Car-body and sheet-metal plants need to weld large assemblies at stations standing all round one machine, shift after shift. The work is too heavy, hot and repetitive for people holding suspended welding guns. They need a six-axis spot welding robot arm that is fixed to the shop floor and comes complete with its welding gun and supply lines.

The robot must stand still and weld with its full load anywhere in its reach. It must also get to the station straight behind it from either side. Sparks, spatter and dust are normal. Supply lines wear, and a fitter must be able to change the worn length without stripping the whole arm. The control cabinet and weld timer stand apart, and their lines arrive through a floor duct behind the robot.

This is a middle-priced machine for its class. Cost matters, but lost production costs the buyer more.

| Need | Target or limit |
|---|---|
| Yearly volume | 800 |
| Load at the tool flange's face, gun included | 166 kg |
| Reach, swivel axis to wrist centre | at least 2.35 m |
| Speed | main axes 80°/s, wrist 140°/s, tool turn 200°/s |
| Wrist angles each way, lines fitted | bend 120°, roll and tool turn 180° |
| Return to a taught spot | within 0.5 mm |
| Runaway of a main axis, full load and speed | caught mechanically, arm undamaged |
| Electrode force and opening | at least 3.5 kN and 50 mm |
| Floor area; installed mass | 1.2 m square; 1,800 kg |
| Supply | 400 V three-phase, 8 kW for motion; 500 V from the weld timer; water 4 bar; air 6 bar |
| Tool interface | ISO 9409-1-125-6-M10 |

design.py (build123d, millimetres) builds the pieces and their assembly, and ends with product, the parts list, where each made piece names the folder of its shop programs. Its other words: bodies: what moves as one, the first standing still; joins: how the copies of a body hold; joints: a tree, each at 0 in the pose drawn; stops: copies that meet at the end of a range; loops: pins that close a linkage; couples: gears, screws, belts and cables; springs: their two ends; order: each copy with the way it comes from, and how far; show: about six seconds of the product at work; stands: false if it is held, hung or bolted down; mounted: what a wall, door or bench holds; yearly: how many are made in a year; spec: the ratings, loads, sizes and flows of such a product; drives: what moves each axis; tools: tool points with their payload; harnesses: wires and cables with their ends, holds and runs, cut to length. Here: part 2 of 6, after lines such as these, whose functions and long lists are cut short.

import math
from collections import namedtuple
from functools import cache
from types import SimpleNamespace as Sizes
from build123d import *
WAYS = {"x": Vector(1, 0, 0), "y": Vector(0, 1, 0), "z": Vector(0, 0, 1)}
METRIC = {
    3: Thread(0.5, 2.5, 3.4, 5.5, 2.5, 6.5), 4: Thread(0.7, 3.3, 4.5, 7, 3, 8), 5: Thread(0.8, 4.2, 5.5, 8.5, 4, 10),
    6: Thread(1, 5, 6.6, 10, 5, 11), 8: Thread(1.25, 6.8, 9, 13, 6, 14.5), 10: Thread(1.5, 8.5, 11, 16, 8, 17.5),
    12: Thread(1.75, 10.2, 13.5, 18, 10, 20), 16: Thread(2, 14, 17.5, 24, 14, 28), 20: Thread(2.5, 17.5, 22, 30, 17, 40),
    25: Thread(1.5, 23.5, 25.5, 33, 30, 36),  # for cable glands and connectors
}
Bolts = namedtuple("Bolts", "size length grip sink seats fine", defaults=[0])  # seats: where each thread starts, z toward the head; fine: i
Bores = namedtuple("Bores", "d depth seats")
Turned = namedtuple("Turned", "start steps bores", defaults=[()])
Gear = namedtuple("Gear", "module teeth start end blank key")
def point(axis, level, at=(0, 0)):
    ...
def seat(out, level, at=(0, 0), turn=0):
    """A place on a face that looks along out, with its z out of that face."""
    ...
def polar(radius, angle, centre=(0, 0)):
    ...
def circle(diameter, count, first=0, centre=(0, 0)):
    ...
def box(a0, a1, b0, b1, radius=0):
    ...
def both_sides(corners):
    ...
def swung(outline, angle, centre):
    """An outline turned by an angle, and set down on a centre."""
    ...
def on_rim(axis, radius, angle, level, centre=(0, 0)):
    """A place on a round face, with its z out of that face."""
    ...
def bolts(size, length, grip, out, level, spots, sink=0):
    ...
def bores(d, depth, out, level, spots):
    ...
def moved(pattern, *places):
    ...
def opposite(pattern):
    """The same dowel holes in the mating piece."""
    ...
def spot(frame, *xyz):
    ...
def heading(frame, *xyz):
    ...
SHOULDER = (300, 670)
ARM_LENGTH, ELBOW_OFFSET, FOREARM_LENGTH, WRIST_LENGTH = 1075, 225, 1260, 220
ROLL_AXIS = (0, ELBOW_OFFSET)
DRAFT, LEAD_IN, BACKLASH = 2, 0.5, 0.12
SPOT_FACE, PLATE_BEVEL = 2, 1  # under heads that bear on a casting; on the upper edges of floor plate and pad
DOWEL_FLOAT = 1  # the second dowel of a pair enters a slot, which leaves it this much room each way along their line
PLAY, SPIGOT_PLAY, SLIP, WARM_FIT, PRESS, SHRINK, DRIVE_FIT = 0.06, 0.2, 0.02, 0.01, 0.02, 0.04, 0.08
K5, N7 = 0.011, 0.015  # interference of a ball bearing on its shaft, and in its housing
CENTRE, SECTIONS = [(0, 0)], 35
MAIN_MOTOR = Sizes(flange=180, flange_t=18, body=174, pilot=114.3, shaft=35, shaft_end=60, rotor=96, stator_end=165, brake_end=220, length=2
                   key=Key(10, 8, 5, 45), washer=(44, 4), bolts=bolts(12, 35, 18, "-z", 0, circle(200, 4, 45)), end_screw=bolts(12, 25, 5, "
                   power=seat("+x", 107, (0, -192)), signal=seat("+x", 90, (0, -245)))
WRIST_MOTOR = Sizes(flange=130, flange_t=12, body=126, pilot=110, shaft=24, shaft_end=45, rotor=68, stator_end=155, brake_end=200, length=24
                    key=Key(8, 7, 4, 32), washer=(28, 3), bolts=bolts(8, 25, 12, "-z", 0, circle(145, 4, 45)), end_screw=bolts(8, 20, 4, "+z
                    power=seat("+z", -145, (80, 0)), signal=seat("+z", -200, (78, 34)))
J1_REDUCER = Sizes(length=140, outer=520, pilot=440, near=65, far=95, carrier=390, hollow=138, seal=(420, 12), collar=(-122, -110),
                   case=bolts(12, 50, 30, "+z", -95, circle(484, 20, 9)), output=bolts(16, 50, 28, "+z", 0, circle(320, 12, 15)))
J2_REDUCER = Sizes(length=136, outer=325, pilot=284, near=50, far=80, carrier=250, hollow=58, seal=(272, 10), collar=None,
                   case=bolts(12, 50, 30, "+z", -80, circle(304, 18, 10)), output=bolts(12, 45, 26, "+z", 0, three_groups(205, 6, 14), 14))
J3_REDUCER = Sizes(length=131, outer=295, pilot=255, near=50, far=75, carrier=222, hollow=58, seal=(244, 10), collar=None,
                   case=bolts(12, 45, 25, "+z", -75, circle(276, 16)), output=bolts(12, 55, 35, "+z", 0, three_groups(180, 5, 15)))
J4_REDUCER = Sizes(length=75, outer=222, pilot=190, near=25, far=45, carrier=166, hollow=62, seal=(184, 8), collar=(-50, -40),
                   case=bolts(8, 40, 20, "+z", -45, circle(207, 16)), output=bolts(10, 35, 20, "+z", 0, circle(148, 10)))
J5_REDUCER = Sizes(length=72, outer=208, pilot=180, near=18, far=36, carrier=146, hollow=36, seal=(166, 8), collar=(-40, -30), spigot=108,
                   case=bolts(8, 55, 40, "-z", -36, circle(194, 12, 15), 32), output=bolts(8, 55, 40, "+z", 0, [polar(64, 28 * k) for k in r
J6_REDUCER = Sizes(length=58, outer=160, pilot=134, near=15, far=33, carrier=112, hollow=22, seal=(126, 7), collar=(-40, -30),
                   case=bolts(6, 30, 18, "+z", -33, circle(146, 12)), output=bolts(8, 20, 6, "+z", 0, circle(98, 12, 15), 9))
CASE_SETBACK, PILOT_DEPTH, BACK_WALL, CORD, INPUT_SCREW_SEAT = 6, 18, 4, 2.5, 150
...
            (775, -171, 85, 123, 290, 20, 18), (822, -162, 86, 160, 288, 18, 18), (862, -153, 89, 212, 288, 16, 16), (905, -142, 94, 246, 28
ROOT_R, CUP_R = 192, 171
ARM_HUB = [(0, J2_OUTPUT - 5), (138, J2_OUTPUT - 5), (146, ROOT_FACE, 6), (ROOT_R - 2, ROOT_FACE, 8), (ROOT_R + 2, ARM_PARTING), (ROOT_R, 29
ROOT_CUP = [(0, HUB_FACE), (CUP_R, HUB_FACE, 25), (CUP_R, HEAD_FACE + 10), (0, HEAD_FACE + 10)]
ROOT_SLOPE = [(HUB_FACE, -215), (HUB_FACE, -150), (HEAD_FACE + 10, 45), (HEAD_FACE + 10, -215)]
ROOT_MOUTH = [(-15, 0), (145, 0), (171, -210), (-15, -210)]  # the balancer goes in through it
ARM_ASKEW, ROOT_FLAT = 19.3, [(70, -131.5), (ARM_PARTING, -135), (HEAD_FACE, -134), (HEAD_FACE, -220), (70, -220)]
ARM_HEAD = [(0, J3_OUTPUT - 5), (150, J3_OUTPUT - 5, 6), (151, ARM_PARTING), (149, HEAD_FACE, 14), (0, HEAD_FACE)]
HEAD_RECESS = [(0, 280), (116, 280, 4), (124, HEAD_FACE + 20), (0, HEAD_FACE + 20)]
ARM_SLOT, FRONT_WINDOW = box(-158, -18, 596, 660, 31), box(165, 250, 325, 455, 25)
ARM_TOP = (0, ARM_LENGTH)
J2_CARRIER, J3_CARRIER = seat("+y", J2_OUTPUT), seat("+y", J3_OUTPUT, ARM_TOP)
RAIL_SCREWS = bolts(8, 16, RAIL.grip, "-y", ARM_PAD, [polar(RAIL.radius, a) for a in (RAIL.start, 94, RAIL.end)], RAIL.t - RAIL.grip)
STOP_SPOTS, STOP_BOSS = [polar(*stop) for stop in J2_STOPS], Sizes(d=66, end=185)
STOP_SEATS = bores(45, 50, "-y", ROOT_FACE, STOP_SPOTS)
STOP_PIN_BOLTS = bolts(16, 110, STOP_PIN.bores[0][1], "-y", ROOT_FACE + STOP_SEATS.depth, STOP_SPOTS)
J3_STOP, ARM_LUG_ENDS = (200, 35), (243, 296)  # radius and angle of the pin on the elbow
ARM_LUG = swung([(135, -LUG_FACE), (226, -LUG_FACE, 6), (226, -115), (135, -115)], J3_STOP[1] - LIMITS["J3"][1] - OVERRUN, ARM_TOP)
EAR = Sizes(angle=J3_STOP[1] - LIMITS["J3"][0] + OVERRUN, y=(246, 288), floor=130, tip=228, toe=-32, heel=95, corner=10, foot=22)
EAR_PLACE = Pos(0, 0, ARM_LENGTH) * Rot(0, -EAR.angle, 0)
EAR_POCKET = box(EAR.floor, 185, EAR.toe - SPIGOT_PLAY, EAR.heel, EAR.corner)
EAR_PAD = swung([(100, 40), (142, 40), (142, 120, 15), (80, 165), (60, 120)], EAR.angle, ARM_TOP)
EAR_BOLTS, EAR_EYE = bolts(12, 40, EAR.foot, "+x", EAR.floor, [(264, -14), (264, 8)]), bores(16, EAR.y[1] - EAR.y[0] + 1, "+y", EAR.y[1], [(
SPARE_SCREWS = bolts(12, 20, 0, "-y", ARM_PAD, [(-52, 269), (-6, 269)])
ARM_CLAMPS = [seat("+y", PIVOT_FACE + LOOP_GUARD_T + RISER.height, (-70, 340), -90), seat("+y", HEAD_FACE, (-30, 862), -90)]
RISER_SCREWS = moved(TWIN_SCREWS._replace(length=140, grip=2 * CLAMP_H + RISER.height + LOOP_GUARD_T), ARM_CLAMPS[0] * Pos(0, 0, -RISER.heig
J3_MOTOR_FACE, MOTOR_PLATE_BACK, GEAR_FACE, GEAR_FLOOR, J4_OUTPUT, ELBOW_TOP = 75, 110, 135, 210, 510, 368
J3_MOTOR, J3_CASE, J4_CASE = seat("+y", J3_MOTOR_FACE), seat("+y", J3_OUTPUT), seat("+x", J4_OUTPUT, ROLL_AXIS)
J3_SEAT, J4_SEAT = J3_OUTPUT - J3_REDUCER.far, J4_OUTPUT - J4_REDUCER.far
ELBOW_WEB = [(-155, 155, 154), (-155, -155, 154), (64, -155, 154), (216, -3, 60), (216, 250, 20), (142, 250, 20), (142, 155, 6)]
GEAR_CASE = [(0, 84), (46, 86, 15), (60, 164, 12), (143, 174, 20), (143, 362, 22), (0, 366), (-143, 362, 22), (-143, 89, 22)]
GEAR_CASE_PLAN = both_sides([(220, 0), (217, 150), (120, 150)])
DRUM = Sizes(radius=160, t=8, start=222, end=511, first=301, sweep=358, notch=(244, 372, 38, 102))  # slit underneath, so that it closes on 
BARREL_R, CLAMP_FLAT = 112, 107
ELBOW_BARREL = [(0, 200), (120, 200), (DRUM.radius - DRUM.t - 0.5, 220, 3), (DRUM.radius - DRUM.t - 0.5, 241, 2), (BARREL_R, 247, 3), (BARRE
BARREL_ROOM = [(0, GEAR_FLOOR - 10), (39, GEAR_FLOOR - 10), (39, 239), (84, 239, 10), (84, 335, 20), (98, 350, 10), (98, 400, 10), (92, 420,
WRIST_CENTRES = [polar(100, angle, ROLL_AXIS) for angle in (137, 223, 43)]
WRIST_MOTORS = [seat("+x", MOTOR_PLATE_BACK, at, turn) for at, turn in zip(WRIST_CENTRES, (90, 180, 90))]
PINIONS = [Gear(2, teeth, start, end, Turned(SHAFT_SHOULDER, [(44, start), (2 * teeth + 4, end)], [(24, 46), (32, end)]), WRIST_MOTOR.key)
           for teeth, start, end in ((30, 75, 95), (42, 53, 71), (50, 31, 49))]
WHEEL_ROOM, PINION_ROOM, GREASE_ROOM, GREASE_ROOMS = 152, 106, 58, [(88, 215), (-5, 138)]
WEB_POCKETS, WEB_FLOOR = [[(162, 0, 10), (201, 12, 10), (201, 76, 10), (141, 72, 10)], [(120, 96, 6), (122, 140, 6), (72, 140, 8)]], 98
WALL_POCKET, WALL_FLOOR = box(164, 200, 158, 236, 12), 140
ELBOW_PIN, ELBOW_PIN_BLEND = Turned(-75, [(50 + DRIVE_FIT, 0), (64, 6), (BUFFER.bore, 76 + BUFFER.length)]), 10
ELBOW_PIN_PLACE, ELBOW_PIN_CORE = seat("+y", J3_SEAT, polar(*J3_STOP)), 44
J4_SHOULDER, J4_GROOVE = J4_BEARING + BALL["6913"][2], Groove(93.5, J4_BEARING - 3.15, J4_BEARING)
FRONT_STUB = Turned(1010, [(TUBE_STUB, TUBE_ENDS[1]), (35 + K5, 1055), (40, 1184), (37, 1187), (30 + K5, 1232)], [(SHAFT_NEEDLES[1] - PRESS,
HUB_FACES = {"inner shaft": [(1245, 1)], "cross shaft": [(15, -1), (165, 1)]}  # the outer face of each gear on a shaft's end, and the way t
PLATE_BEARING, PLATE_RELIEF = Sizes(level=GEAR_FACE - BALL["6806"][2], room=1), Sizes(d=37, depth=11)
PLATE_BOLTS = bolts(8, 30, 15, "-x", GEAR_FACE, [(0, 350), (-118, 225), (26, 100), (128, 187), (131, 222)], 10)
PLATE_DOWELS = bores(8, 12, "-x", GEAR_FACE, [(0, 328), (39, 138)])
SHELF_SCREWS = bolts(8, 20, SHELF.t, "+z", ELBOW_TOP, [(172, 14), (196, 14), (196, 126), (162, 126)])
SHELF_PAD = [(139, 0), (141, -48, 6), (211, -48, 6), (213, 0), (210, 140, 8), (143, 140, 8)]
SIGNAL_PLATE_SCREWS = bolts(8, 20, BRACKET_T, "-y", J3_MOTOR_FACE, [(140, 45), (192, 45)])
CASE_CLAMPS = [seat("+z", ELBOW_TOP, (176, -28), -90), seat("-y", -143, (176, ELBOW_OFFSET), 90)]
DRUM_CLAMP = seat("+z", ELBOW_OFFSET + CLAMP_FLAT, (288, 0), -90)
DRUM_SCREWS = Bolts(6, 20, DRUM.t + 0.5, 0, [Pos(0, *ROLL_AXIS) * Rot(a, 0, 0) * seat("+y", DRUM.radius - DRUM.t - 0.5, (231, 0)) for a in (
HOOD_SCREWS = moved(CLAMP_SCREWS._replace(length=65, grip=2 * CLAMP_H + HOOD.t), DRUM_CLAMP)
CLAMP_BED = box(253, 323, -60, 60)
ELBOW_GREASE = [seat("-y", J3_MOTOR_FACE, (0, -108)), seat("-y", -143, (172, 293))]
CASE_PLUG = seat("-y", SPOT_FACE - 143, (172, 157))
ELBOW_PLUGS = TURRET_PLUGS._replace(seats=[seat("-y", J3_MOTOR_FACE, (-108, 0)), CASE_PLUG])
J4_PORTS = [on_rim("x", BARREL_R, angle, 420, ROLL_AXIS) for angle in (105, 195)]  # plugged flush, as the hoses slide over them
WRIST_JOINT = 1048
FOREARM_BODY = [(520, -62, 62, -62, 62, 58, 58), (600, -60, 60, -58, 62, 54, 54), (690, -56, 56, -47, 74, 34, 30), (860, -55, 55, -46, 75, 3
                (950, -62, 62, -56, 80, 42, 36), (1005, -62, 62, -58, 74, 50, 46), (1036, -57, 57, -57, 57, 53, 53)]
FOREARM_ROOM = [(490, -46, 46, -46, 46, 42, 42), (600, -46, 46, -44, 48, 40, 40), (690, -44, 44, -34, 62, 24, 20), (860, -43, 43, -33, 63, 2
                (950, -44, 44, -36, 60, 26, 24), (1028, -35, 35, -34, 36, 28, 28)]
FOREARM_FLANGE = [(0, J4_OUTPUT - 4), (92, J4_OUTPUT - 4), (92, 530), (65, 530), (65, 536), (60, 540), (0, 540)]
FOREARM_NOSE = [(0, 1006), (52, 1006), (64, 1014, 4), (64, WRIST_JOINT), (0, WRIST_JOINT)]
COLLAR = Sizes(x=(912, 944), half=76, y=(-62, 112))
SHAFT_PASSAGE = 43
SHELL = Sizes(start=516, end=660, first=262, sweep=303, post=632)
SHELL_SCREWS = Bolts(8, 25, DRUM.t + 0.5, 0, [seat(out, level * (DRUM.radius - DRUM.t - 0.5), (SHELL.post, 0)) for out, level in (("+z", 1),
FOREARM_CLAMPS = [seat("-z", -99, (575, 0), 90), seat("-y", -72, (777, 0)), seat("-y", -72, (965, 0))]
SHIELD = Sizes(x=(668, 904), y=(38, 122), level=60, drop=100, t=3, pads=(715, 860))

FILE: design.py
NOSE_SHIELD = Sizes(x=(948, 1036), y=(38, 122), level=66, drop=106, t=3, pads=(976, 996))
SHIELD_SCREWS, NOSE_SCREWS = (bolts(6, 14, size.t, "+z", size.level, [(x, 50) for x in size.pads]) for size in (SHIELD, NOSE_SHIELD))
COLLAR_SCREW = bolts(8, 10, 0, "-y", COLLAR.y[0] + 1 + SPOT_FACE, [(sum(COLLAR.x) / 2, 0)])  # plugs a thread for the user's fittings
PEDESTAL = both_sides([(541, 0), (541.5, -13, 5), (608.5, -13, 5), (609, 0)])
SHIELD_PADS = [(level, [(first - 15, 0), (last + 15, 0), (last + 12, 62, 10), (first - 12, 62, 10)])
               for level, first, last in (*((SHIELD.level, x, x) for x in SHIELD.pads), (NOSE_SHIELD.level, *NOSE_SHIELD.pads))]

# ---------------------------------------------------------------- Wrist
HEAD_R, HEAD_HALF, HEAD_ROOM, NECK_START = 77, 62, 104, WRIST_JOINT - FOREARM_LENGTH
WRIST_NECK = [(0, NECK_START), (63, NECK_START), (63, NECK_START + 14), (47, NECK_START + 14), (47, NECK_START + 20), (46, NECK_START + 22), (46, -30), (0, -30)]
WRIST_BOLTS = bolts(8, 35, 14, "+x", NECK_START, circle(109, 16, 11.25))  # they hold 2,900 N m by friction
WRIST_DOWELS = bores(8, 10, "-x", NECK_START, [(-38, 0), (38, 0)])
BEARING_SPACER = Turned(1055, [(46.8, 1187)], [(41.9, 1187)])
WRIST_COVER = Turned(-4, [(J5_REDUCER.spigot - PLAY, 0), (2 * HEAD_R, 8)])
WRIST_COVER_PLACE = seat("-y", -HEAD_HALF)
WRIST_COVER_SCREWS = bolts(5, 16, 8, "+z", 0, [polar(68, a) for a in (-126, -42, 42, 126)])
LARGE_MITRE = Sizes(module=2.5, teeth=28, face=11, front=28, back=64, hub=42, nose=38, bore=30 - WARM_FIT, key=WIDE_KEY)
SMALL_MITRE = Sizes(module=2.5, teeth=18, face=9, front=15, back=27, hub=22, nose=21, bore=15 - WARM_FIT, key=SHORT_KEY)
THRUST_WASHER = (15.1, 28, 0.95)  # behind the small mitre gears that have no ball bearing next to them, and before the J6 wheel
J5_UNIT = seat("-y", HEAD_HALF)
BEND_FACE, BEND_WALL, BEND_POCKET, BEND_BACK, LAY = HEAD_HALF + J5_REDUCER.far, 137, 149, 170, (120, 0)
BEND_RADII, SIDE_GEAR_ROOM = (114, 82), 130
SIDE_GEAR = Gear(2, 60, 2, 16, Turned(0, [(19, 2), (124, 16)], [(15 - WARM_FIT, 16)]), SHORT_KEY)  # the keyways cut right through its boss
CROSS_ENDS = [face + out * SHAFT_END.over for face, out in HUB_FACES["cross shaft"]]
CROSS_SHAFT = Turned(CROSS_ENDS[0], [(15, 135), (19, 140), (15 + K5, CROSS_ENDS[1])])
LAY_SHAFT = Turned(CROSS_ENDS[0], [(15 + K5, 36), (18, 140), (15 + K5, CROSS_ENDS[1])])
SIDE_COVER_T = 5
SIDE_COVER_SCREWS = bolts(5, 14, SIDE_COVER_T, "+y", BEND_BACK, [polar(101, a) for a in (60, 120, 180, 240, 300)] + [polar(72.5, a, LAY) for a in (-70, 0, 70)])
TWIST_BOLTS = bolts(10, 55, 39, "+y", BEND_FACE, both_sides([(124, 44), (152, 44), (152, 17)]), 12)
TWIST_DOWELS = bores(8, 12, "+y", BEND_FACE, [(137, -28), (137, 28)])
FLANGE_T = 15
J6_CASE = seat("+x", WRIST_LENGTH - FLANGE_T)
J6_SEAT, J6_FLOOR = (WRIST_LENGTH - FLANGE_T - depth for depth in (J6_REDUCER.far, J6_REDUCER.length + 0.5))
# The twist housing is the stop of J5: it meets the neck 2 degrees past each limit. J4 and J6 turn more than once, so only the controller limits them.
TWIST_CUP = [(0, 124), (37, 124), (67, 139, 15), (82, 156, 8), (82, J6_SEAT), (0, J6_SEAT)]
TWIST_BARREL = [(0, -80), (34, -80), (34, 54, 10), (0, 58)]
GUIDE_FACE, MITRE_BORE = -85, 50
TWIST_BRIDGE, TWIST_PAD = box(106, 168, 46, BEND_FACE + 4, 6), box(88, 166, GUIDE_FACE - 4, -54, 6)
GUIDE_PLATE, GUIDE_PLATE_T = [(-82, -82, 81), (215, -112, 54), (215, -20, 50), (166, 30, 20), (166, 82, 20), (-82, 82, 81)], 10
GUIDE_SCREWS = bolts(6, 20, GUIDE_PLATE_T, "-y", GUIDE_FACE, both_sides([(100, 33), (135, 35)]))
GUIDE_POST = Sizes(d=32, wall=10, length=116)
GUIDE_BAR = Sizes(width=66, over=16, t=5)
GUIDE_BOLTS = bolts(8, 130, GUIDE_POST.length + GUIDE_BAR.t, "-y", GUIDE_FACE - GUIDE_PLATE_T, [(-12, 45), (150, -16)])
# Bent right back, the wrist draws the hoses round one post, and twisted right round, round the other; a shell at each keeps that bend to a radius of 70
GUIDE_SHELL = Sizes(radius=53, t=2, length=GUIDE_POST.length - 1, first=20, sweep=320)
GUIDE_SHELLS = [Pos(x, GUIDE_FACE - GUIDE_PLATE_T, z) * Rot(0, slit, 0) * Rot(0, 0, -90) for x, z, slit in ((22, 28, 207), (160, -52, 254))]
# Grease goes in at the side cover, through the side gears and the J5 reducer, and out at the head; and in at the lay mitre, and out behind the J6 reducer.
J5_GREASE, J5_PLUG = seat("+y", BEND_BACK + SIDE_COVER_T, (LAY[0] + 40, 0)), on_rim("y", HEAD_R - SPOT_FACE, 154, -50)
J6_GREASE, J6_PLUG = seat("+z", 46, (118, -70)), seat("-z", SPOT_FACE - 58, (148, 60))
# ISO 9409-1-125-6-M10: rim 160, recess 80 H7, dowel 10 H7
TOOL_FLANGE, TOOL_RECESS = Turned(-FLANGE_T - 3, [(160, 0)]), bores(80, 8, "+z", 0, CENTRE)
FLANGE_SEAT = bores(J6_REDUCER.carrier, -TOOL_FLANGE.start - FLANGE_T, "-z", TOOL_FLANGE.start, CENTRE)  # its floor is unbroken, and shuts the J6 grease room
TOOL_BOLTS = bolts(10, 30, 18, "+z", 0, circle(125, 6, 30))
TOOL_DOWEL = bores(10, 10, "+z", 0, [(62.5, 0)])
FLANGE_BOLTS, FLANGE_THREADS, FLANGE_DOWEL = moved(J6_REDUCER.output, Pos(0, 0, -FLANGE_T)), TOOL_BOLTS._replace(grip=10), TOOL_DOWEL._replace(depth=20)

# ---------------------------------------------------------------- Gun; z runs from the flange toward the electrodes
GUN_ADAPTER = Turned(-6, [(TOOL_RECESS.d - PLAY, 0), (160, TOOL_BOLTS.grip)], [(30, TOOL_BOLTS.grip)])
# The gun floats on the equaliser, so that the fixed electrode comes up to the sheet as the moving one closes: 5 of clearance and 10 of cap wear
EQUALISER = Sizes(d=100, start=38, stroke=15, clearance=5, ports=[seat("+x", 68, (y, 115)) for y in (-10, 10)])
EQUALISER_RAM = Turned(TOOL_BOLTS.grip - 5, [(30 - PLAY, TOOL_BOLTS.grip), (76, 46), (60, 76), (86, 86), (60, 104)])
RAM_BOLTS = bolts(10, 30, 13, "-z", TOOL_BOLTS.grip, circle(56, 6), 11)
GUN_HALF, CHEEK_T, ELECTRODE_X, GUN_STROKE = 75, 12, 125, 60
YOKE, SADDLE = Sizes(x=(-70, 70), z=(150, 175)), Sizes(x=(62, 188), z=(560, 590))
YOKE_BOLTS = bolts(10, 45, 25, "+z", YOKE.z[0], circle(72, 6))
CHEEK = [(-72, 150, 6), (72, 150, 6), (72, 270, 30), (52, 310, 30), (52, 520, 20), (188, 548, 10), (188, 602, 10), (66, 640, 30), (45, 785, 30), (-106, 785, 25), (-106, 205, 30)]
TIE_HOLE = (-88, 710, 12)
CHEEK_HOLES = [(-62, 505, 60), (2, 736, 40), TIE_HOLE]
CHEEK_SPOTS = {"yoke": [(-50, 162.5), (0, 162.5), (50, 162.5)], "transformer": [(-78, 290), (8, 290), (-78, 440), (8, 440)], "saddle": [(100, 575), (150, 575)]}
CHEEK_BOLTS = {name: Bolts(10, 30, CHEEK_T, 0, [seat(out, level, at) for out, level in (("-y", -GUN_HALF), ("+y", GUN_HALF)) for at in spots]) for name, spots in CHEEK_SPOTS.items()}
TRANSFORMER = Sizes(x=(-95, 25), z=(215, 470), lug_end=530, ports=[(-35, 440), (35, 440)])
TRANSFORMER_PORTS, TRANSFORMER_SOCKET = [seat("-x", TRANSFORMER.x[0], at) for at in TRANSFORMER.ports], seat("-z", 360, (-125, 0), 90)
GUN_ARM, GUN_ARM_T = [(-100, 480, 5), (-30, 480, 5), (-30, 848, 45), (150, 848, 4), (150, 905, 10), (-100, 912, 90)], 40
ARM_TIES = [(-65, 590), (-65, 670), (-65, 750)]
INSULATOR = Turned(-18, [(20 - PLAY, 0), (45, GUN_HALF - GUN_ARM_T / 2)], [(12.5, GUN_HALF - GUN_ARM_T / 2)])
LUG_BOLTS = bolts(10, 55, GUN_ARM_T, "-y", GUN_ARM_T / 2, [(-78, 505), (-48, 505)])
CYLINDER = Sizes(side=112, start=310, bore=100, rod=32, piston=(420, 450), stroke=80)  # 20 more than the gap, for worn caps
ROD_STUD = bolts(16, 18, 0, "-z", 620, [(ELECTRODE_X, 0)])
# The holder is turned square to the shunt, and a thin nut locks it there; room: the thread behind the holder
ROD_NUT = Sizes(flats=24, height=8, room=14)
SADDLE_BORE = bores(40, 31, "+z", SADDLE.z[1], [(ELECTRODE_X, 0)])
SPATTER_GUARD, SPATTER_T, SPATTER_WASHER = box(-GUN_HALF, GUN_HALF, 300, SADDLE.z[1], 8), 3, (6.4, 18, 1.6)
SPATTER_SCREWS = bolts(6, 16, SPATTER_T + SPATTER_WASHER[2], "+x", SADDLE.x[1], [(y, sum(SADDLE.z) / 2) for y in (-62, 0, 62)])
VALVE_PORT, VALVE_SOCKET = seat("-y", -48, (ELECTRODE_X + 8, 272)), seat("-y", -32, (ELECTRODE_X, 245))  # the port lies clear of the hose package's loop
# A differential pressure regulator on the valve's side feeds the equaliser. For each spot the robot sets it to the gun's weight along the stroke (620 N, 2.1 bar at most)
# and 100 N more toward the sheet, so that the gun floats until the fixed cap touches. Between spots, full pressure holds the gun on its end stop
REGULATOR = Sizes(y=(48, 88), z=(200, 306))
REGULATOR_SCREWS = bolts(5, 50, REGULATOR.y[1] - REGULATOR.y[0], "+y", REGULATOR.y[0], [(ELECTRODE_X, z) for z in (270, 298)])
REGULATOR_OUTLETS, REGULATOR_SOCKET = [seat("-z", REGULATOR.z[0] - 13, (ELECTRODE_X + 12, y)) for y in (58, 78)], seat("-y", REGULATOR.y[0] - 13, (ELECTRODE_X, 210))
THERMOSTAT_SOCKET, OPEN_SOCKET = seat("-x", -105, (-56, 400)), seat("-y", -68, (ELECTRODE_X, 375))  # the latter of the switch that reports the gun open
CYLINDER_BOLTS = bolts(10, 45, 30, "+z", SADDLE.z[0], circle(126, 4, 45, (ELECTRODE_X, 0)))
VALVE_SCREWS = bolts(5, 60, 50, "-z", CYLINDER.start, [(ELECTRODE_X - 14, -35), (ELECTRODE_X + 14, 35)])
HOLDER = Sizes(side=50, z=(620, 700))
SHUNT = Sizes(t=12, width=50, x=(10, ELECTRODE_X - HOLDER.side / 2), bottom=745)
SHUNT_BOLTS = bolts(8, 25, SHUNT.t, "+x", SHUNT.x[0], [(-13, 505), (13, 505)])
HOLDER_BOLTS = bolts(8, 75, HOLDER.side, "+x", SHUNT.x[1], [(-16, 633), (16, 633)])
SHUNT_LUG = moved(HOLDER_BOLTS._replace(grip=SHUNT.t), Pos(-SHUNT.t, 0, 0))
# The caps sit on the 1:10 taper of ISO 5821, 12 across at their mouth. The shanks screw in; their shoulder carries force and current.
CAP = Sizes(mouth=12, taper=0.1, depth=10.5, level=25)
SHANK, SHANK_HEXAGON = Turned(-10, [(16, 1), (20, 22), (12.5, 34)], [(8, 34)]), Sizes(flats=22, height=10)
SHANK_NOSE = [((CAP.mouth + SHRINK - CAP.taper * (z - CAP.level)) / 2, z) for _, z in SHANK.steps[:0:-1]]
SHANKS = [seat("+z", HOLDER.z[1], (ELECTRODE_X, 0)), seat("-z", 850, (ELECTRODE_X, 0))]
SHANK_SEATS, ARM_SPOT = [Bolts(16, -SHANK.start, 0, 0, [at], 1.5) for at in SHANKS], Bores(32, 2, [SHANKS[1] * Pos(0, 0, 2)])
# Water comes in deepest, runs down the tube to the cap and back round it; depths from the shank's seat
WATER = Sizes(outlet=21, foot=27, inlet=42, tube=5, bore=4, tip=32)
TUBE_FEET = [Bolts(8, 9, 0, 0, [at * Pos(0, 0, -WATER.foot)]) for at in SHANKS]
ARM_TIE_HOLES = bores(20, GUN_ARM_T + 1, "-y", -GUN_ARM_T / 2, ARM_TIES)
HOLDER_PORTS, ARM_PORTS = ([seat(out, side * width / 2, (ELECTRODE_X, spot(at, 0, 0, -depth).Z)) for out, side, depth in (("-y", -1, WATER.outlet), ("+y", 1, WATER.inlet))]
                           for at, width in zip(SHANKS, (HOLDER.side, GUN_ARM_T)))
HOLDER_WAYS = [Bores(9, WATER.foot, SHANKS[:1]), Bores(8, HOLDER.side / 2 + 2, HOLDER_PORTS)]
ARM_WAYS = [Bores(9, WATER.foot, SHANKS[1:]), Bores(8, GUN_ARM_T / 2 + 2, ARM_PORTS[1:])]
GUN_CLAMP = seat("-y", -GUN_HALF - CHEEK_T, (-20, 225))

# ---------------------------------------------------------------- Zeroing
# With an axis at zero, a reamed hole on each side of it lines up, and the two pins of the zeroing gauge go in
ZERO_ANGLES = {"J1": BASE_RIBS[0], "J2": -15, "J3": 123.75, "J4": 236.25, "J5": 210, "J6": 105}
ZERO_PLACES = {
    "base": RIB_PLACES[:1],
    "turret": [on_rim("z", 285, ZERO_ANGLES["J1"], 228), on_rim("y", 176.8, ZERO_ANGLES["J2"], 40, SHOULDER)],
    "lower arm": [on_rim("y", ROOT_R - 1.5, ZERO_ANGLES["J2"], 110), on_rim("y", 150.5, ZERO_ANGLES["J3"], 275, ARM_TOP)],
    "elbow": [on_rim("y", 153.4, ZERO_ANGLES["J3"], 150), on_rim("x", BARREL_R, ZERO_ANGLES["J4"], 450, ROLL_AXIS)],
    "forearm": [on_rim("x", 92, ZERO_ANGLES["J4"], 522)],
    "wrist body": [on_rim("y", HEAD_R, ZERO_ANGLES["J5"], 50)],
    "bend housing": [on_rim("y", BEND_RADII[0] - 0.4, ZERO_ANGLES["J5"], 112)],
    "twist housing": [on_rim("x", 82, ZERO_ANGLES["J6"], 166)],
    "tool flange": [on_rim("z", 80, ZERO_ANGLES["J6"] + 90, -9)],
}


# ================================================================ Features
ADD, CUT, KEEP = Mode.ADD, Mode.SUBTRACT, Mode.INTERSECT


def wire_through(corners, radii):
    """A closed wire of lines, with each corner rounded by its radius."""
    ends, edges = [], []
    for k, (corner, radius) in enumerate(zip(corners, radii)):
        back, on = (corners[k - 1] - corner).normalized(), (corners[(k + 1) % len(corners)] - corner).normalized()
        half = math.radians(back.get_angle(on)) / 2
        reach = radius / math.tan(half)
        ends.append((corner + back * reach, corner + on * reach))
        crown = corner + (back + on).normalized() * (radius / math.sin(half) - radius) if radius else None
        edges.append([Edge.make_three_point_arc(ends[-1][0], crown, ends[-1][1])] if radius else [])
    return Wire([edge for k, arc in enumerate(edges) for edge in (Edge.make_line(ends[k - 1][1], ends[k][0]), *arc)])


def radii_of(outline):
    return [corner[2] if len(corner) > 2 else 0 for corner in outline]


def sketch(axis, level, outline):
    return Face(wire_through([point(axis, level, corner) for corner in outline], radii_of(outline)))


def slab(axis, start, end, outline, mode=ADD, taper=0):
    """An outline extruded along an axis; with a taper it narrows from start to end."""
    forward = sketch(axis, start, outline).normal_at().dot(WAYS[axis]) * (end - start) > 0
    return extrude(sketch(axis, start, outline if forward else outline[::-1]), abs(end - start), taper=taper, mode=mode)


def revolved(axis, profile, at=(0, 0), mode=ADD):
    """A profile revolved about an axis through at."""
    corners = [point(axis, level, (at[0] + radius, at[1])) for radius, level, *_ in profile]
    return revolve(Face(wire_through(corners, radii_of(profile))), Axis(point(axis, 0, at), WAYS[axis]), mode=mode)


def rounds(axis, start, end, d, spots=CENTRE, mode=ADD, end_d=None):
    """Round bosses or bores along an axis; with end_d they are cones."""
    planes = [Plane(point(axis, start, at), z_dir=WAYS[axis] * (end - start)) for at in spots]
    length = abs(end - start)
    return add([Solid.make_cone(d / 2, end_d / 2, length, p) if end_d else Solid.make_cylinder(d / 2, length, p) for p in planes], mode=mode)


def stepped(start, steps, inside=False):
    """The profile of turned steps, with a lead-in on each edge that stands out."""
    side, corners = (1 if inside else -1) * LEAD_IN, []
    for k, (d, end) in enumerate(steps):
        r, begin = d / 2, steps[k - 1][1] if k else start
        free = [not 0 <= n < len(steps) or (steps[n][0] - d) / 2 / side > 2 for n in (k - 1, k + 1)]
        corners += [(r + side, begin), (r, begin + LEAD_IN)] if free[0] else [(r, begin)]
        corners += [(r, end - LEAD_IN), (r + side, end)] if free[1] else [(r, end)]
    return corners


def turned(piece):
    inside = stepped(piece.start, piece.bores, True) if piece.bores else [(0, piece.start), (0, piece.steps[-1][1])]
    revolved("z", stepped(piece.start, piece.steps) + inside[::-1])


def sink(profile_of, patterns):
    """Cuts a round hole at each seat of each pattern."""
    tools = []
    for pattern in patterns:
        profile = profile_of(pattern)
        tool = Solid.revolve(sketch("y", 0, [(0, profile[0][1]), *profile] + ([(0, profile[-1][1])] if profile[-1][0] else [])), 360, Axis.Z)
        tools += [tool.moved(at) for at in pattern.seats]
    if tools:
        add(tools, mode=CUT)


def drill_point(d, depth):
    return [(d / 2, -depth), (0, -depth - 0.3 * d)]


def thread_of(pattern):
    coarse = METRIC[pattern.size]
    return coarse._replace(pitch=pattern.fine, core=pattern.size - pattern.fine) if pattern.fine else coarse


def thread_depths(pattern):
    """How deep the thread and its core hole go."""
    pitch = thread_of(pattern).pitch
    return pattern.length - pattern.grip + 2 * pitch, pattern.length - pattern.grip + 4.5 * pitch


def spot_size(pattern):
    return METRIC[pattern.size].head + 3


def tapped(*patterns):
    def profile(p):
        (thread, depth), core = thread_depths(p), thread_of(p).core
        return [(p.size / 2, 1), (p.size / 2, -thread), (core / 2, -thread), *drill_point(core, depth)]

    sink(profile, patterns)


def cleared(*patterns):
    """Clearance holes, with a counterbore where the heads are sunk."""
    def profile(p):
        thread = METRIC[p.size]
        head = [(thread.sink / 2, p.grip + p.sink + 1), (thread.sink / 2, p.grip)] if p.sink else []
        return [*head, (thread.clear / 2, p.grip + (0 if head else 1)), (thread.clear / 2, -1)]

    sink(profile, patterns)


def reamed(*patterns):
    """Dowel holes, with the drill's run-on below them."""
    sink(lambda p: [(p.d / 2, 1), (p.d / 2, -p.depth - 0.5), (p.d / 2 - 0.25, -p.depth - 0.5), *drill_point(p.d - 0.5, p.depth + 2)], patterns)


def located(dowels):
    """A reamed hole for the first of two dowels, and for the second a slot that points at the first."""
    first, second = dowels.seats
    reamed(dowels._replace(seats=[first]))
    with BuildSketch(Plane(second.position, x_dir=first.position - second.position, z_dir=heading(second, 0, 0, -1))) as slot:
        SlotCenterToCenter(2 * DOWEL_FLOAT, dowels.d)
    extrude(slot.sketch, dowels.depth + 0.5, mode=CUT)


def spot_faced(*patterns):
    """Flat seats for heads that bear on a casting."""
    sink(lambda p: [(spot_size(p) / 2, SPOT_FACE + 1), (spot_size(p) / 2, 0)], patterns)


def drilled(*patterns):
    sink(lambda p: [(p.d / 2, 1), *drill_point(p.d, p.depth)], patterns)


def bored(*patterns, lead_in=LEAD_IN):
    """Seats with a flat floor and a lead-in."""
    sink(lambda p: [(p.d / 2 + lead_in, 0), (p.d / 2, -LEAD_IN), (p.d / 2, -p.depth)], patterns)


def key_outline(key, level):
    return box(-key.width / 2, key.width / 2, level - key.length / 2, level + key.length / 2, key.width / 2 - 0.01)


def keyseat(key, d, level):
    for side, _ in (polar(1, turn) for turn in key.turns):
        slab("x", side * (d / 2 - key.depth), side * d, key_outline(key, level), CUT)


def recess(groove):
    revolved("z", box(groove.d / 2, groove.d, groove.start, groove.end), mode=CUT)


def keyway_top(key, d):
    return d / 2 - key.depth + key.height + 0.3


def keyway(key, d, start, end):
    top = keyway_top(key, d)
    slab("z", start, end, box(-top if 180 in key.turns else 0, top, -key.width / 2, key.width / 2), CUT)


def eased(rows, count):
    """Rows at even steps, on curves through the given ones that never overshoot."""
    rates = [[(v - u) / (b[0] - a[0]) for u, v in zip(a, b)] for a, b in zip(rows, rows[1:])]
    slopes = [rates[0], *([2 * p * q / (p + q) if p * q > 0 else 0 for p, q in zip(a, b)] for a, b in zip(rates, rates[1:])), rates[-1]]
    for n in range(count):
        level = rows[0][0] + (rows[-1][0] - rows[0][0]) * n / (count - 1)
        k = max(i for i, row in enumerate(rows[:-1]) if row[0] <= level)
        h = rows[k + 1][0] - rows[k][0]
        t = (level - rows[k][0]) / h
        yield [(1 + 2 * t) * (1 - t) ** 2 * a + t * (1 - t) ** 2 * h * p + t * t * (3 - 2 * t) * b + t * t * (t - 1) * h * q
               for a, b, p, q in zip(rows[k], rows[k + 1], slopes[k], slopes[k + 1])]


def lofted(axis, rows, parting):
    """A cast body along x or z, drafted both ways from the plane y = parting."""
    lean, sections = math.tan(math.radians(DRAFT + 0.5)), []
    for level, a0, a1, y0, y1, low, high in eased(rows, SECTIONS):
        below, above = lean * (parting - y0), lean * (y1 - parting)
        corners = [(a0, parting), (a0 + below, y0), (a1 - below, y0), (a1, parting), (a1 - above, y1), (a0 + above, y1)]
        sections.append(wire_through([Vector(a, y, level) if axis == "z" else Vector(level, y, a) for a, y in corners], [0, low, low, 0, high, high]))
    add(Solid.make_loft(sections))


def drafted(axis, parting, ends, outline):
    """A cast lug that lies across the parting."""
    for end in ends:
        slab(axis, parting, end, outline, taper=DRAFT)


def hinge_of(flange):
    """The flange's own frame on its parent panel: x along the bend, y outward."""
    (a0, b0), (a1, b1) = flange.start, flange.end
    return Pos(a0, b0) * Rot(0, 0, math.degrees(math.atan2(b1 - b0, a1 - a0)))


def panel_face(panel):
    cutouts = [Wire.make_circle(d / 2, Plane((a, b, 0))) for a, b, d in panel.holes] + [sketch("z", 0, w).outer_wire() for w in panel.windows]
    return Face(sketch("z", 0, panel.outline).outer_wire(), cutouts)


def folded(sheet, panel=None, at=None):
    """A sheet-metal panel, and on it each flange with its bend."""
    panel, at, t = panel or sheet.panel, at or sheet.plane, sheet.thickness
    extrude(panel_face(panel).moved(at), t, dir=heading(at, 0, 0, 1))
    for flange in panel.flanges:
        hinge, centre = at * hinge_of(flange), t + sheet.radius if flange.angle > 0 else -sheet.radius
        edge = sketch("y", 0, box(0, math.dist(flange.start, flange.end), 0, t)).moved(hinge)
        revolve(edge, Axis(spot(hinge, 0, 0, centre), heading(hinge, flange.angle, 0, 0)), abs(flange.angle))
        folded(sheet, flange.panel, hinge * Pos(0, 0, centre) * Rot(flange.angle, 0, 0) * Pos(0, 0, -centre))


def rolled(radius, t, start, end, first, sweep):
    """A sheet rolled about x to that outside radius."""
    revolve(sketch("z", 0, box(start, end, radius - t, radius)).rotate(Axis.X, first), Axis.X, sweep)


def flank(module, teeth):
    """Root, then three points of an involute flank of 20 degrees: radius, and half the tooth's angle there."""
    pitch, pressure = module * teeth / 2, math.radians(20)
    base, root, tip = pitch * math.cos(pressure), pitch - 1.25 * module, pitch + module
    foot = max(base, root)

    def half(r):
        roll = math.acos(min(base / r, 1))
        return math.degrees((math.pi * module / 2 - BACKLASH) / (2 * pitch) + math.tan(pressure) - pressure - math.tan(roll) + roll)

    return [(r, half(r)) for r in (root, foot, (foot + tip) / 2 - 0.1 * module, tip + 0.02)]


def toothed(points, teeth, level):
    """The outline of all teeth, the first of them on +x."""
    def at(n, k, side):
        return Vector(*polar(points[n][0], 360 * k / teeth + side * points[n][1]), level)

    edges, undercut = [], points[1][0] - points[0][0] > 0.01
    for k in range(teeth):
        edges += [Edge.make_three_point_arc(at(1, k, side), at(2, k, side), at(3, k, side)) for side in (-1, 1)]
        edges += [Edge.make_line(at(0, k, side), at(1, k, side)) for side in (-1, 1) if undercut]
        edges += [Edge.make_line(at(3, k, -1), at(3, k, 1)), Edge.make_line(at(0, k, 1), at(0, k + 1, -1))]
    return Wire(edges)


def spur(gear):
    """A turned blank with its teeth and keyway."""
    turned(gear.blank)
    rim = Wire.make_circle(gear.module * (gear.teeth / 2 + 3), Plane.XY.offset(gear.start))
    extrude(Face(rim, [toothed(flank(gear.module, gear.teeth), gear.teeth, gear.start)]), gear.end - gear.start, dir=(0, 0, 1), mode=CUT)
    if gear.key:
        keyway(gear.key, gear.blank.bores[0][0], gear.blank.start, gear.blank.bores[0][1])


# ================================================================ Seats and ports that the castings share
FLIP = Rot(180, 0, 0)


def motor_seat(motor, places, depth):
    return Bores(motor.pilot, depth, [place * FLIP for place in places])


def case_seat(reducer, place):
    return Bores(reducer.pilot, PILOT_DEPTH + 1, [place * Pos(0, 0, -reducer.far)])


def grease_ports(seats):
    return TURRET_PLUGS._replace(seats=seats)


def zero_holes(casting):
    return Bores(6, 6, ZERO_PLACES[casting])


def hose_ports(seats):
    return Bolts(NIPPLE.thread, NIPPLE.screwed, 0, 0, seats, NIPPLE.pitch)


def reducer_room(reducer, floor, mouth):
    return [(0, floor), (reducer.pilot / 2 - 3, floor, 4), (reducer.pilot / 2 - 3, mouth), (0, mouth)]


TURRET_WAYS, ELBOW_WAYS = (Bores(4, 36, nipples + plugs.seats) for nipples, plugs in ((TURRET_GREASE, TURRET_PLUGS), (ELBOW_GREASE, ELBOW_PLUGS)))
J4_WAYS, J5_WAY, J6_WAYS = Bores(5, 28, J4_PORTS), Bores(5, 28, [J5_PLUG]), Bores(5, 45, [J6_GREASE, J6_PLUG])
DRUM_ACCESS = Bores(16, DRUM.t + 2, [Pos(0, 0, -ELBOW_OFFSET) * at * Pos(0, 0, DRUM.radius - BARREL_R) for at in (*J4_WAYS.seats, ZERO_PLACES["elbow"][1])])
BASE_SEATS = [bores(J1_REDUCER.carrier + SPIGOT_PLAY, DECK_LIP, "+z", DECK + DECK_LIP, CENTRE), bores(110, DECK - SLEEVE.start, "+z", DECK, CENTRE)]
BASE_MOUTH = [(0, DECK_UNDER - 10), (66, DECK_UNDER - 10), (50, DECK_UNDER + 6), (50, DECK + 20), (0, DECK + 20)]

TURRET_SEATS = {
    "J1 reducer": case_seat(J1_REDUCER, J1_CARRIER), "wheel bearing": bores(BALL["6824"][1] - PRESS, BALL["6824"][2], "-z", GEAR_CEILING, CENTRE),
    "sleeve seal": bores(SLEEVE_SEAL[1], 16, "+z", PLATEAU, CENTRE), "J1 motor": motor_seat(MAIN_MOTOR, [J1_MOTOR], 32),
    "shroud": bores(SHROUD_BORE, SHROUD_END - J2_OUTPUT + J2_REDUCER.far, "+y", SHROUD_END, [SHOULDER]),
    "J2 reducer": case_seat(J2_REDUCER, J2_CASE), "J2 motor": motor_seat(MAIN_MOTOR, [J2_MOTOR], 32),
}
CRANK_PLACE, PIVOT_PLACE = seat("+y", BRACKET_FACE, CRANK), seat("+y", PIVOT_FACE, PIVOT)
CRANK_SEAT = Bores(round(CRANK_PIN.steps[-1][0]), BRACKET_FACE - OUTRIGGER_END + 1, [CRANK_PLACE])
ARM_SEATS = {
    "J2 carrier": bores(J2_REDUCER.carrier + SPIGOT_PLAY, 5, "-y", J2_OUTPUT - 5, CENTRE),
    "J3 carrier": bores(J3_REDUCER.carrier + SPIGOT_PLAY, 5, "-y", J3_OUTPUT - 5, [ARM_TOP]), "pivot": Bores(40, 144, [PIVOT_PLACE]),
}
ELBOW_SEATS = {
    "J3 reducer": case_seat(J3_REDUCER, J3_CASE), "J3 motor": motor_seat(MAIN_MOTOR, [J3_MOTOR], 34), "J4 reducer": case_seat(J4_REDUCER, J4_CASE),
    "J4 bearing": bores(BALL["6913"][1] - N7, J4_SHOULDER - GEAR_FLOOR, "-x", GEAR_FLOOR, [ROLL_AXIS]), "J4 shaft": bores(84, 9, "-x", J4_SHOULDER, [ROLL_AXIS]),
    "stop pin": Bores(round(ELBOW_PIN.steps[0][0]), 1 - ELBOW_PIN.start, [ELBOW_PIN_PLACE]),
}
MOTOR_PLATE_SEATS = [motor_seat(WRIST_MOTOR, WRIST_MOTORS, 26), bores(BALL["6806"][1] + SLIP, BALL["6806"][2] + PLATE_BEARING.room, "+x", GEAR_FACE, [ROLL_AXIS]),
                     bores(PLATE_RELIEF.d, PLATE_RELIEF.depth, "+x", PLATE_BEARING.level - PLATE_BEARING.room, [ROLL_AXIS])]
FOREARM_BOLTS = moved(J4_REDUCER.output, seat("+x", J4_OUTPUT))
FOREARM_SEATS = [bores(J4_REDUCER.carrier + SPIGOT_PLAY, 4, "-x", J4_OUTPUT - 4, CENTRE), bores(SHAFT_PASSAGE, 40, "+x", WRIST_JOINT, CENTRE)]
HEAD_SEATS = [bores(J5_REDUCER.spigot, 5, out, level, CENTRE) for out, level in (("-y", -HEAD_HALF), ("+y", HEAD_HALF))]
NECK_SEAT = bores(BALL["6906"][1] - N7, FRONT_STUB.steps[3][1] + BALL["6906"][2] - WRIST_JOINT, "-x", NECK_START, CENTRE)
NECK_PASSAGE = bores(SHAFT_PASSAGE, 170, "-x", NECK_START, CENTRE)
BEND_SEATS = [case_seat(J5_REDUCER, J5_UNIT), bores(BALL["6002"][1] - N7, BALL["6002"][2], "+y", BEND_POCKET, [(0, 0), LAY])]
BEND_PASSAGES = [bores(25, 20, "+y", BEND_POCKET, CENTRE), bores(25, BEND_POCKET - BEND_FACE + 1, "+y", BEND_POCKET, [LAY])]
GREASE_WAYS = bores(7, BEND_POCKET - BEND_WALL + 1, "+y", BEND_POCKET, circle(100, 8))
TWIST_SEATS = {
    "J6 reducer": case_seat(J6_REDUCER, J6_CASE), "J6 room": bores(J6_REDUCER.pilot - 8, J6_SEAT - PILOT_DEPTH - 1 - J6_FLOOR, "+x", J6_SEAT - PILOT_DEPTH - 1, CENTRE),
    "J6 mitre": bores(MITRE_BORE + 1, 24, "+x", J6_FLOOR, CENTRE), "lay mitre": bores(MITRE_BORE, SMALL_MITRE.back - GUIDE_FACE, "-y", GUIDE_FACE, [LAY]),
}
LAY_BEARING = bores(BALL["6002"][1] - N7, BALL["6002"][2], "-y", SMALL_MITRE.back, [LAY])
LAY_PASSAGES = [bores(20, 64, "+y", BEND_FACE, [LAY]), bores(25, 11, "-y", SMALL_MITRE.back, [LAY])]


# ================================================================ Castings: the skin, the room that the cores leave, then the machining
@cache
def base_skin():
    with BuildPart() as skin:
        slab("z", 10, TUNNEL_TOP, TUNNEL, taper=1.5)
        fillet(skin.edges().group_by(Axis.Z)[-1], 14)
        for face, beyond in ((REAR_FACE, -50), (FRONT_FACE, 50)):
            slab("x", face, face + beyond, box(-200, 200, 0, RIM), CUT)
        slab("z", TUNNEL_TOP - 5, STOP.floor, box(REAR_FACE, STOP.x + STOP.front, -STOP.length / 2, STOP.length / 2))
        slab("z", 0, FOOT_T, FOOT, taper=DRAFT)
        revolved("z", BASE_DRUM)
        for angle in BASE_RIBS:
            slab("z", FOOT_T - 1, RIM, swung(BASE_RIB, angle, (0, 0)), taper=RIB_DRAFT)
        for side in (-1, 1):
            slab("z", FOOT_T - 1, STOP_BUTTRESS.top, [(x, side * y, r) for x, y, r in STOP_BUTTRESS.outline], taper=1.5)
    return skin.part


@cache
def base_room():
    with BuildPart() as room:
        slab("z", -20, TUNNEL_CEILING, TUNNEL_HOLLOW, taper=1.5)
        rounds("z", DECK_UNDER, RIM, 556, mode=CUT)
        for profile in (BASE_HOLLOW, BASE_MOUTH, BASE_WELL):
            revolved("z", profile)
        slab("x", REAR_FACE - 20, REAR_FACE + 40, REAR_WINDOW)
        slab("y", -180, -136, SIDE_WINDOW)
        slab("x", FRONT_FACE - 25, FRONT_FACE + 20, SERVICE_WINDOW)
    return room.part


def make_base():
    with BuildPart() as base:
        add(base_skin())
        add(base_room(), mode=CUT)
        slab("z", STOP.floor, RIM, STOP_POCKET, CUT)
        for angle in BASE_RIBS:
            slab("z", RIM - RIB_FLAT.height, RIM, swung(BASE_RIB, angle, polar(RIB_FLAT.radius - BASE_RIB[0][0], angle)), CUT)
        bored(*BASE_SEATS)
        cleared(FOOT_BOLTS, moved(J1_REDUCER.output, J1_CARRIER))
        tapped(moved(CLAMP_SCREWS, *BASE_CLAMPS), moved(STOP_BOLTS, STOP_PLACE), GUARD_BOLTS, BACK_PLATE_SCREWS, SERVICE_SCREWS, MANIFOLD_BOLTS, EARTH_SCREW)
        tapped(hose_ports([DRAIN_PORT]), DRAIN_OUTLET, RIB_SCREWS)
        drilled(DRAIN_WAY, zero_holes("base"))
        located(FOOT_DOWELS)
    return base.part


@cache
def turret_skin():
    with BuildPart() as skin:
        revolved("z", TURRET_DOME)
        slab("z", TURRET_FLOOR + 20, PLATEAU, PLATEAU_OUTLINE)
        slab("z", GEAR_CEILING - 20, PLATEAU, TRAY_PAD)
        drafted("y", 0, (-DOG.half, DOG.half), DOG.outline)
        lofted("z", NECK, 0)
        revolved("y", SHOULDER_BOSS, SHOULDER)
        slab("y", 0, OUTRIGGER_END, OUTRIGGER, taper=1.2)
        for outline in TURRET_LUGS:
            slab("y", 0, SHROUD_END, outline, taper=1.2)
        slab("z", SWITCH_LEVEL - 40, SWITCH_LEVEL, SWITCH_PAD)
    return skin.part


@cache
def turret_room():
    with BuildPart() as room:
        lofted("z", NECK_ROOM, 0)
        rounds("y", -120, SHROUD_END, SHROUD_BORE + 22, [SHOULDER], CUT)
        rounds("y", -140, OUTRIGGER_END + 20, CORE_HOLE[2], [CORE_HOLE])
        revolved("z", TURRET_ROOM)
        rounds("z", GEAR_CEILING - 10, PLATEAU + 20, MAIN_MOTOR.pilot - 8, [tuple(J1_MOTOR.position)])
        revolved("y", MOTOR_CUP, SHOULDER)
        slab("y", -205, J2_MOTOR_FACE - 25, CUP_NOTCH)
        rounds("y", J2_MOTOR_FACE - 10, 0, MAIN_MOTOR.pilot - 8, [SHOULDER])
        revolved("y", reducer_room(J2_REDUCER, J2_MOTOR_FACE + 30, 20), SHOULDER)
        rounds("y", J2_OUTPUT - J2_REDUCER.far + 3, SHROUD_END + 20, SHROUD_BORE - 6, [SHOULDER])
    return room.part


def make_turret():
    with BuildPart() as turret:
        add(turret_skin())
        add(turret_room(), mode=CUT)
        bored(*TURRET_SEATS.values())
        tapped(moved(J1_REDUCER.case, J1_CARRIER), moved(J2_REDUCER.case, J2_CASE), moved(MAIN_MOTOR.bolts, J1_MOTOR, J2_MOTOR))
        tapped(BRACKET_BOLTS, CUP_BOLTS, POST_SCREWS, TRAY_SCREWS, moved(SWITCH_SCREWS, SWITCH_PLACE), grease_ports(TURRET_GREASE), TURRET_PLUGS)
        drilled(TURRET_WAYS, FIXTURE_HOLES, zero_holes("turret"))
        reamed(BRACKET_DOWELS)
    return turret.part


@cache
def crank_bracket_skin():
    with BuildPart() as skin:
        slab("y", OUTRIGGER_END, BRACKET_FACE, CRANK_BRACKET, taper=DRAFT)
    return skin.part


def make_crank_bracket():
    with BuildPart() as bracket:
        add(crank_bracket_skin())
        bored(CRANK_SEAT)
        cleared(BRACKET_BOLTS, moved(DRAW_BOLTS, CRANK_PLACE))
        tapped(LOOP_PLATE_SCREWS)
        located(opposite(BRACKET_DOWELS))
    return bracket.part


@cache
def lower_arm_skin():
    with BuildPart() as skin:
        revolved("y", ARM_HUB)
        extrude(sketch("x", 0, ROOT_FLAT).rotate(Axis.Y, ARM_ASKEW), ROOT_R, both=True, mode=CUT)
        lofted("z", LOWER_ARM, ARM_PARTING)
        revolved("y", ARM_HEAD, ARM_TOP)
        for pattern, d in ((RAIL_SCREWS, 22), (SPARE_SCREWS, 28)):
            rounds("y", ARM_PAD, ARM_PAD + 36, d, [(at.position.X, at.position.Z) for at in pattern.seats], end_d=d + 6)
        rounds("y", ROOT_FACE, ARM_PARTING, STOP_BOSS.d, STOP_SPOTS, end_d=STOP_BOSS.d + 7)
        for outline in (ARM_LUG, EAR_PAD):
            drafted("y", ARM_PARTING, ARM_LUG_ENDS, outline)
        rounds("y", PIVOT_FACE, 290, PIVOT_BOSS, [PIVOT], end_d=PIVOT_BOSS + 16)
        for place, level in zip(ARM_CLAMPS, (PIVOT_FACE, HEAD_FACE)):
            rounds("y", level, 290, 60, [(place.position.X, place.position.Z)], end_d=68)
    return skin.part


@cache
def lower_arm_room():
    with BuildPart() as room:
        lofted("z", ARM_ROOM, ARM_PARTING)
        for side in (-1, 1):
            rounds("y", BALANCER_Y + side * PIVOT_GAP / 2, BALANCER_Y + side * 100, 76, [PIVOT], CUT, end_d=PIVOT_BOSS + 6)
        rounds("y", STOP_BOSS.end, ARM_PAD, STOP_BOSS.d, STOP_SPOTS, CUT, end_d=STOP_BOSS.d + 30)
        revolved("y", ROOT_CUP)
        slab("x", -285, 215, ROOT_SLOPE)
        slab("y", HUB_FACE, HEAD_FACE, ROOT_MOUTH)
        slab("y", ARM_PAD - 10, 150, ARM_SLOT)
        slab("x", 90, 215, FRONT_WINDOW)
        revolved("y", HEAD_RECESS, ARM_TOP)
    return room.part


def make_lower_arm():
    with BuildPart() as arm:
        add(lower_arm_skin())
        add(lower_arm_room(), mode=CUT)
        slab("y", J3_OUTPUT - 6, EAR.y[1], swung(EAR_POCKET, EAR.angle, ARM_TOP), CUT)
        bored(*ARM_SEATS.values(), STOP_SEATS)
        cleared(moved(J2_REDUCER.output, J2_CARRIER), moved(J3_REDUCER.output, J3_CARRIER))
        tapped(RAIL_SCREWS, STOP_PIN_BOLTS, SPARE_SCREWS, RISER_SCREWS, moved(TWIN_SCREWS, ARM_CLAMPS[1]), moved(PIN_SCREWS, PIVOT_PLACE), moved(EAR_BOLTS, EAR_PLACE))
        drilled(zero_holes("lower arm"))
    return arm.part


@cache
def elbow_skin():
    with BuildPart() as skin:
        slab("x", GEAR_FACE, DRUM.start, GEAR_CASE)
        slab("z", 0, ELBOW_TOP, GEAR_CASE_PLAN, KEEP)
        slab("y", J3_MOTOR_FACE, J3_SEAT, ELBOW_WEB, taper=1.5)
        for outline in WEB_POCKETS:
            slab("y", J3_SEAT, WEB_FLOOR, outline, CUT, taper=3)
        slab("y", J3_SEAT, WALL_FLOOR, WALL_POCKET, CUT, taper=3)
        rounds("y", J3_SEAT, WEB_FLOOR, ELBOW_PIN_CORE, [polar(*J3_STOP)], CUT, end_d=ELBOW_PIN_CORE - 4)
        revolved("x", ELBOW_BARREL, ROLL_AXIS)
        slab("z", ELBOW_TOP - 25, ELBOW_TOP, SHELF_PAD)
    return skin.part


@cache
def elbow_room():
    with BuildPart() as room:
        revolved("x", BARREL_ROOM, ROLL_AXIS)
        rounds("x", GEAR_FACE - 20, GEAR_FLOOR, WHEEL_ROOM, [ROLL_AXIS])
        for at, pinion in zip(WRIST_CENTRES, PINIONS):
            rounds("x", GEAR_FACE - 20, GEAR_FLOOR, max(pinion.blank.steps[1][0] + 8, PINION_ROOM), [at])
        rounds("x", GEAR_FACE - 20, GEAR_FLOOR - 8, GREASE_ROOM, GREASE_ROOMS)
        revolved("y", reducer_room(J3_REDUCER, J3_MOTOR_FACE + 32, J3_SEAT + 20))
        rounds("y", J3_MOTOR_FACE - 20, J3_SEAT, MAIN_MOTOR.pilot - 8)
    return room.part


def make_elbow_housing():
    with BuildPart() as housing:
        add(elbow_skin())
        add(elbow_room(), mode=CUT)
        slab("z", DRUM_CLAMP.position.Z, ELBOW_TOP, CLAMP_BED, CUT)
        bored(*ELBOW_SEATS.values())
        rounds("x", J4_GROOVE.start, J4_GROOVE.end, J4_GROOVE.d, [ROLL_AXIS], CUT)
        tapped(moved(J3_REDUCER.case, J3_CASE), moved(J4_REDUCER.case, J4_CASE), moved(MAIN_MOTOR.bolts, J3_MOTOR), PLATE_BOLTS)
        tapped(SHELF_SCREWS, SIGNAL_PLATE_SCREWS, DRUM_SCREWS, HOOD_SCREWS, moved(CLAMP_SCREWS, *CASE_CLAMPS), grease_ports(ELBOW_GREASE), ELBOW_PLUGS)
        tapped(grease_ports(J4_WAYS.seats))
        spot_faced(grease_ports([CASE_PLUG]))
        drilled(ELBOW_WAYS, J4_WAYS, zero_holes("elbow"))
        reamed(PLATE_DOWELS)
    return housing.part


def make_motor_plate():
    with BuildPart() as plate:
        slab("x", MOTOR_PLATE_BACK, GEAR_FACE, GEAR_CASE)
        bored(*MOTOR_PLATE_SEATS)
        cleared(PLATE_BOLTS)
        tapped(moved(WRIST_MOTOR.bolts, *WRIST_MOTORS))
        located(opposite(PLATE_DOWELS))
    return plate.part


@cache
def forearm_skin():
    with BuildPart() as skin:
        drafted("y", 0, COLLAR.y, box(*COLLAR.x, -COLLAR.half, COLLAR.half, 10))
        slab("x", COLLAR.x[0] - 5, COLLAR.x[1] + 5, box(COLLAR.y[0] + 1, COLLAR.y[1] - 1, -COLLAR.half - 2, COLLAR.half + 2, 50), KEEP)
        lofted("x", FOREARM_BODY, 0)
        revolved("x", FOREARM_FLANGE)
        revolved("x", FOREARM_NOSE)
        for at in SHELL_SCREWS.seats:
            rounds("z", math.copysign(45, at.position.Z), at.position.Z, 28, [(SHELL.post, 0)], end_d=20)
        slab("z", -45, FOREARM_CLAMPS[0].position.Z, PEDESTAL)
        for place in FOREARM_CLAMPS[1:]:
            slab("y", -20, place.position.Y, box(place.position.X - 19, place.position.X + 19, -38, 38, 8), taper=DRAFT)
        for level, outline in SHIELD_PADS:
            slab("z", 35, level, outline)
    return skin.part

@cache
def forearm_room():
    with BuildPart() as room:
        lofted("x", FOREARM_ROOM, 0)
        rounds("x", 1000, WRIST_JOINT + 20, SHAFT_PASSAGE - 7)
    return room.part


def make_forearm():
    with BuildPart() as forearm:
        add(forearm_skin())
        add(forearm_room(), mode=CUT)
        bored(*FOREARM_SEATS)
        cleared(FOREARM_BOLTS)
        spot_faced(COLLAR_SCREW)
        tapped(moved(WRIST_BOLTS, Pos(FOREARM_LENGTH, 0, 0)), SHELL_SCREWS, SHIELD_SCREWS, NOSE_SCREWS, COLLAR_SCREW, moved(CLAMP_SCREWS, *FOREARM_CLAMPS))
        drilled(zero_holes("forearm"))
        located(moved(opposite(WRIST_DOWELS), Pos(FOREARM_LENGTH, 0, 0)))
    return forearm.part


@cache
def wrist_body_skin():
    with BuildPart() as skin:
        rounds("y", -HEAD_HALF, HEAD_HALF, 2 * HEAD_R)
        revolved("x", WRIST_NECK)
        fillet([e for e in skin.edges() if e.geom_type not in (GeomType.LINE, GeomType.CIRCLE)], 6)
    return skin.part
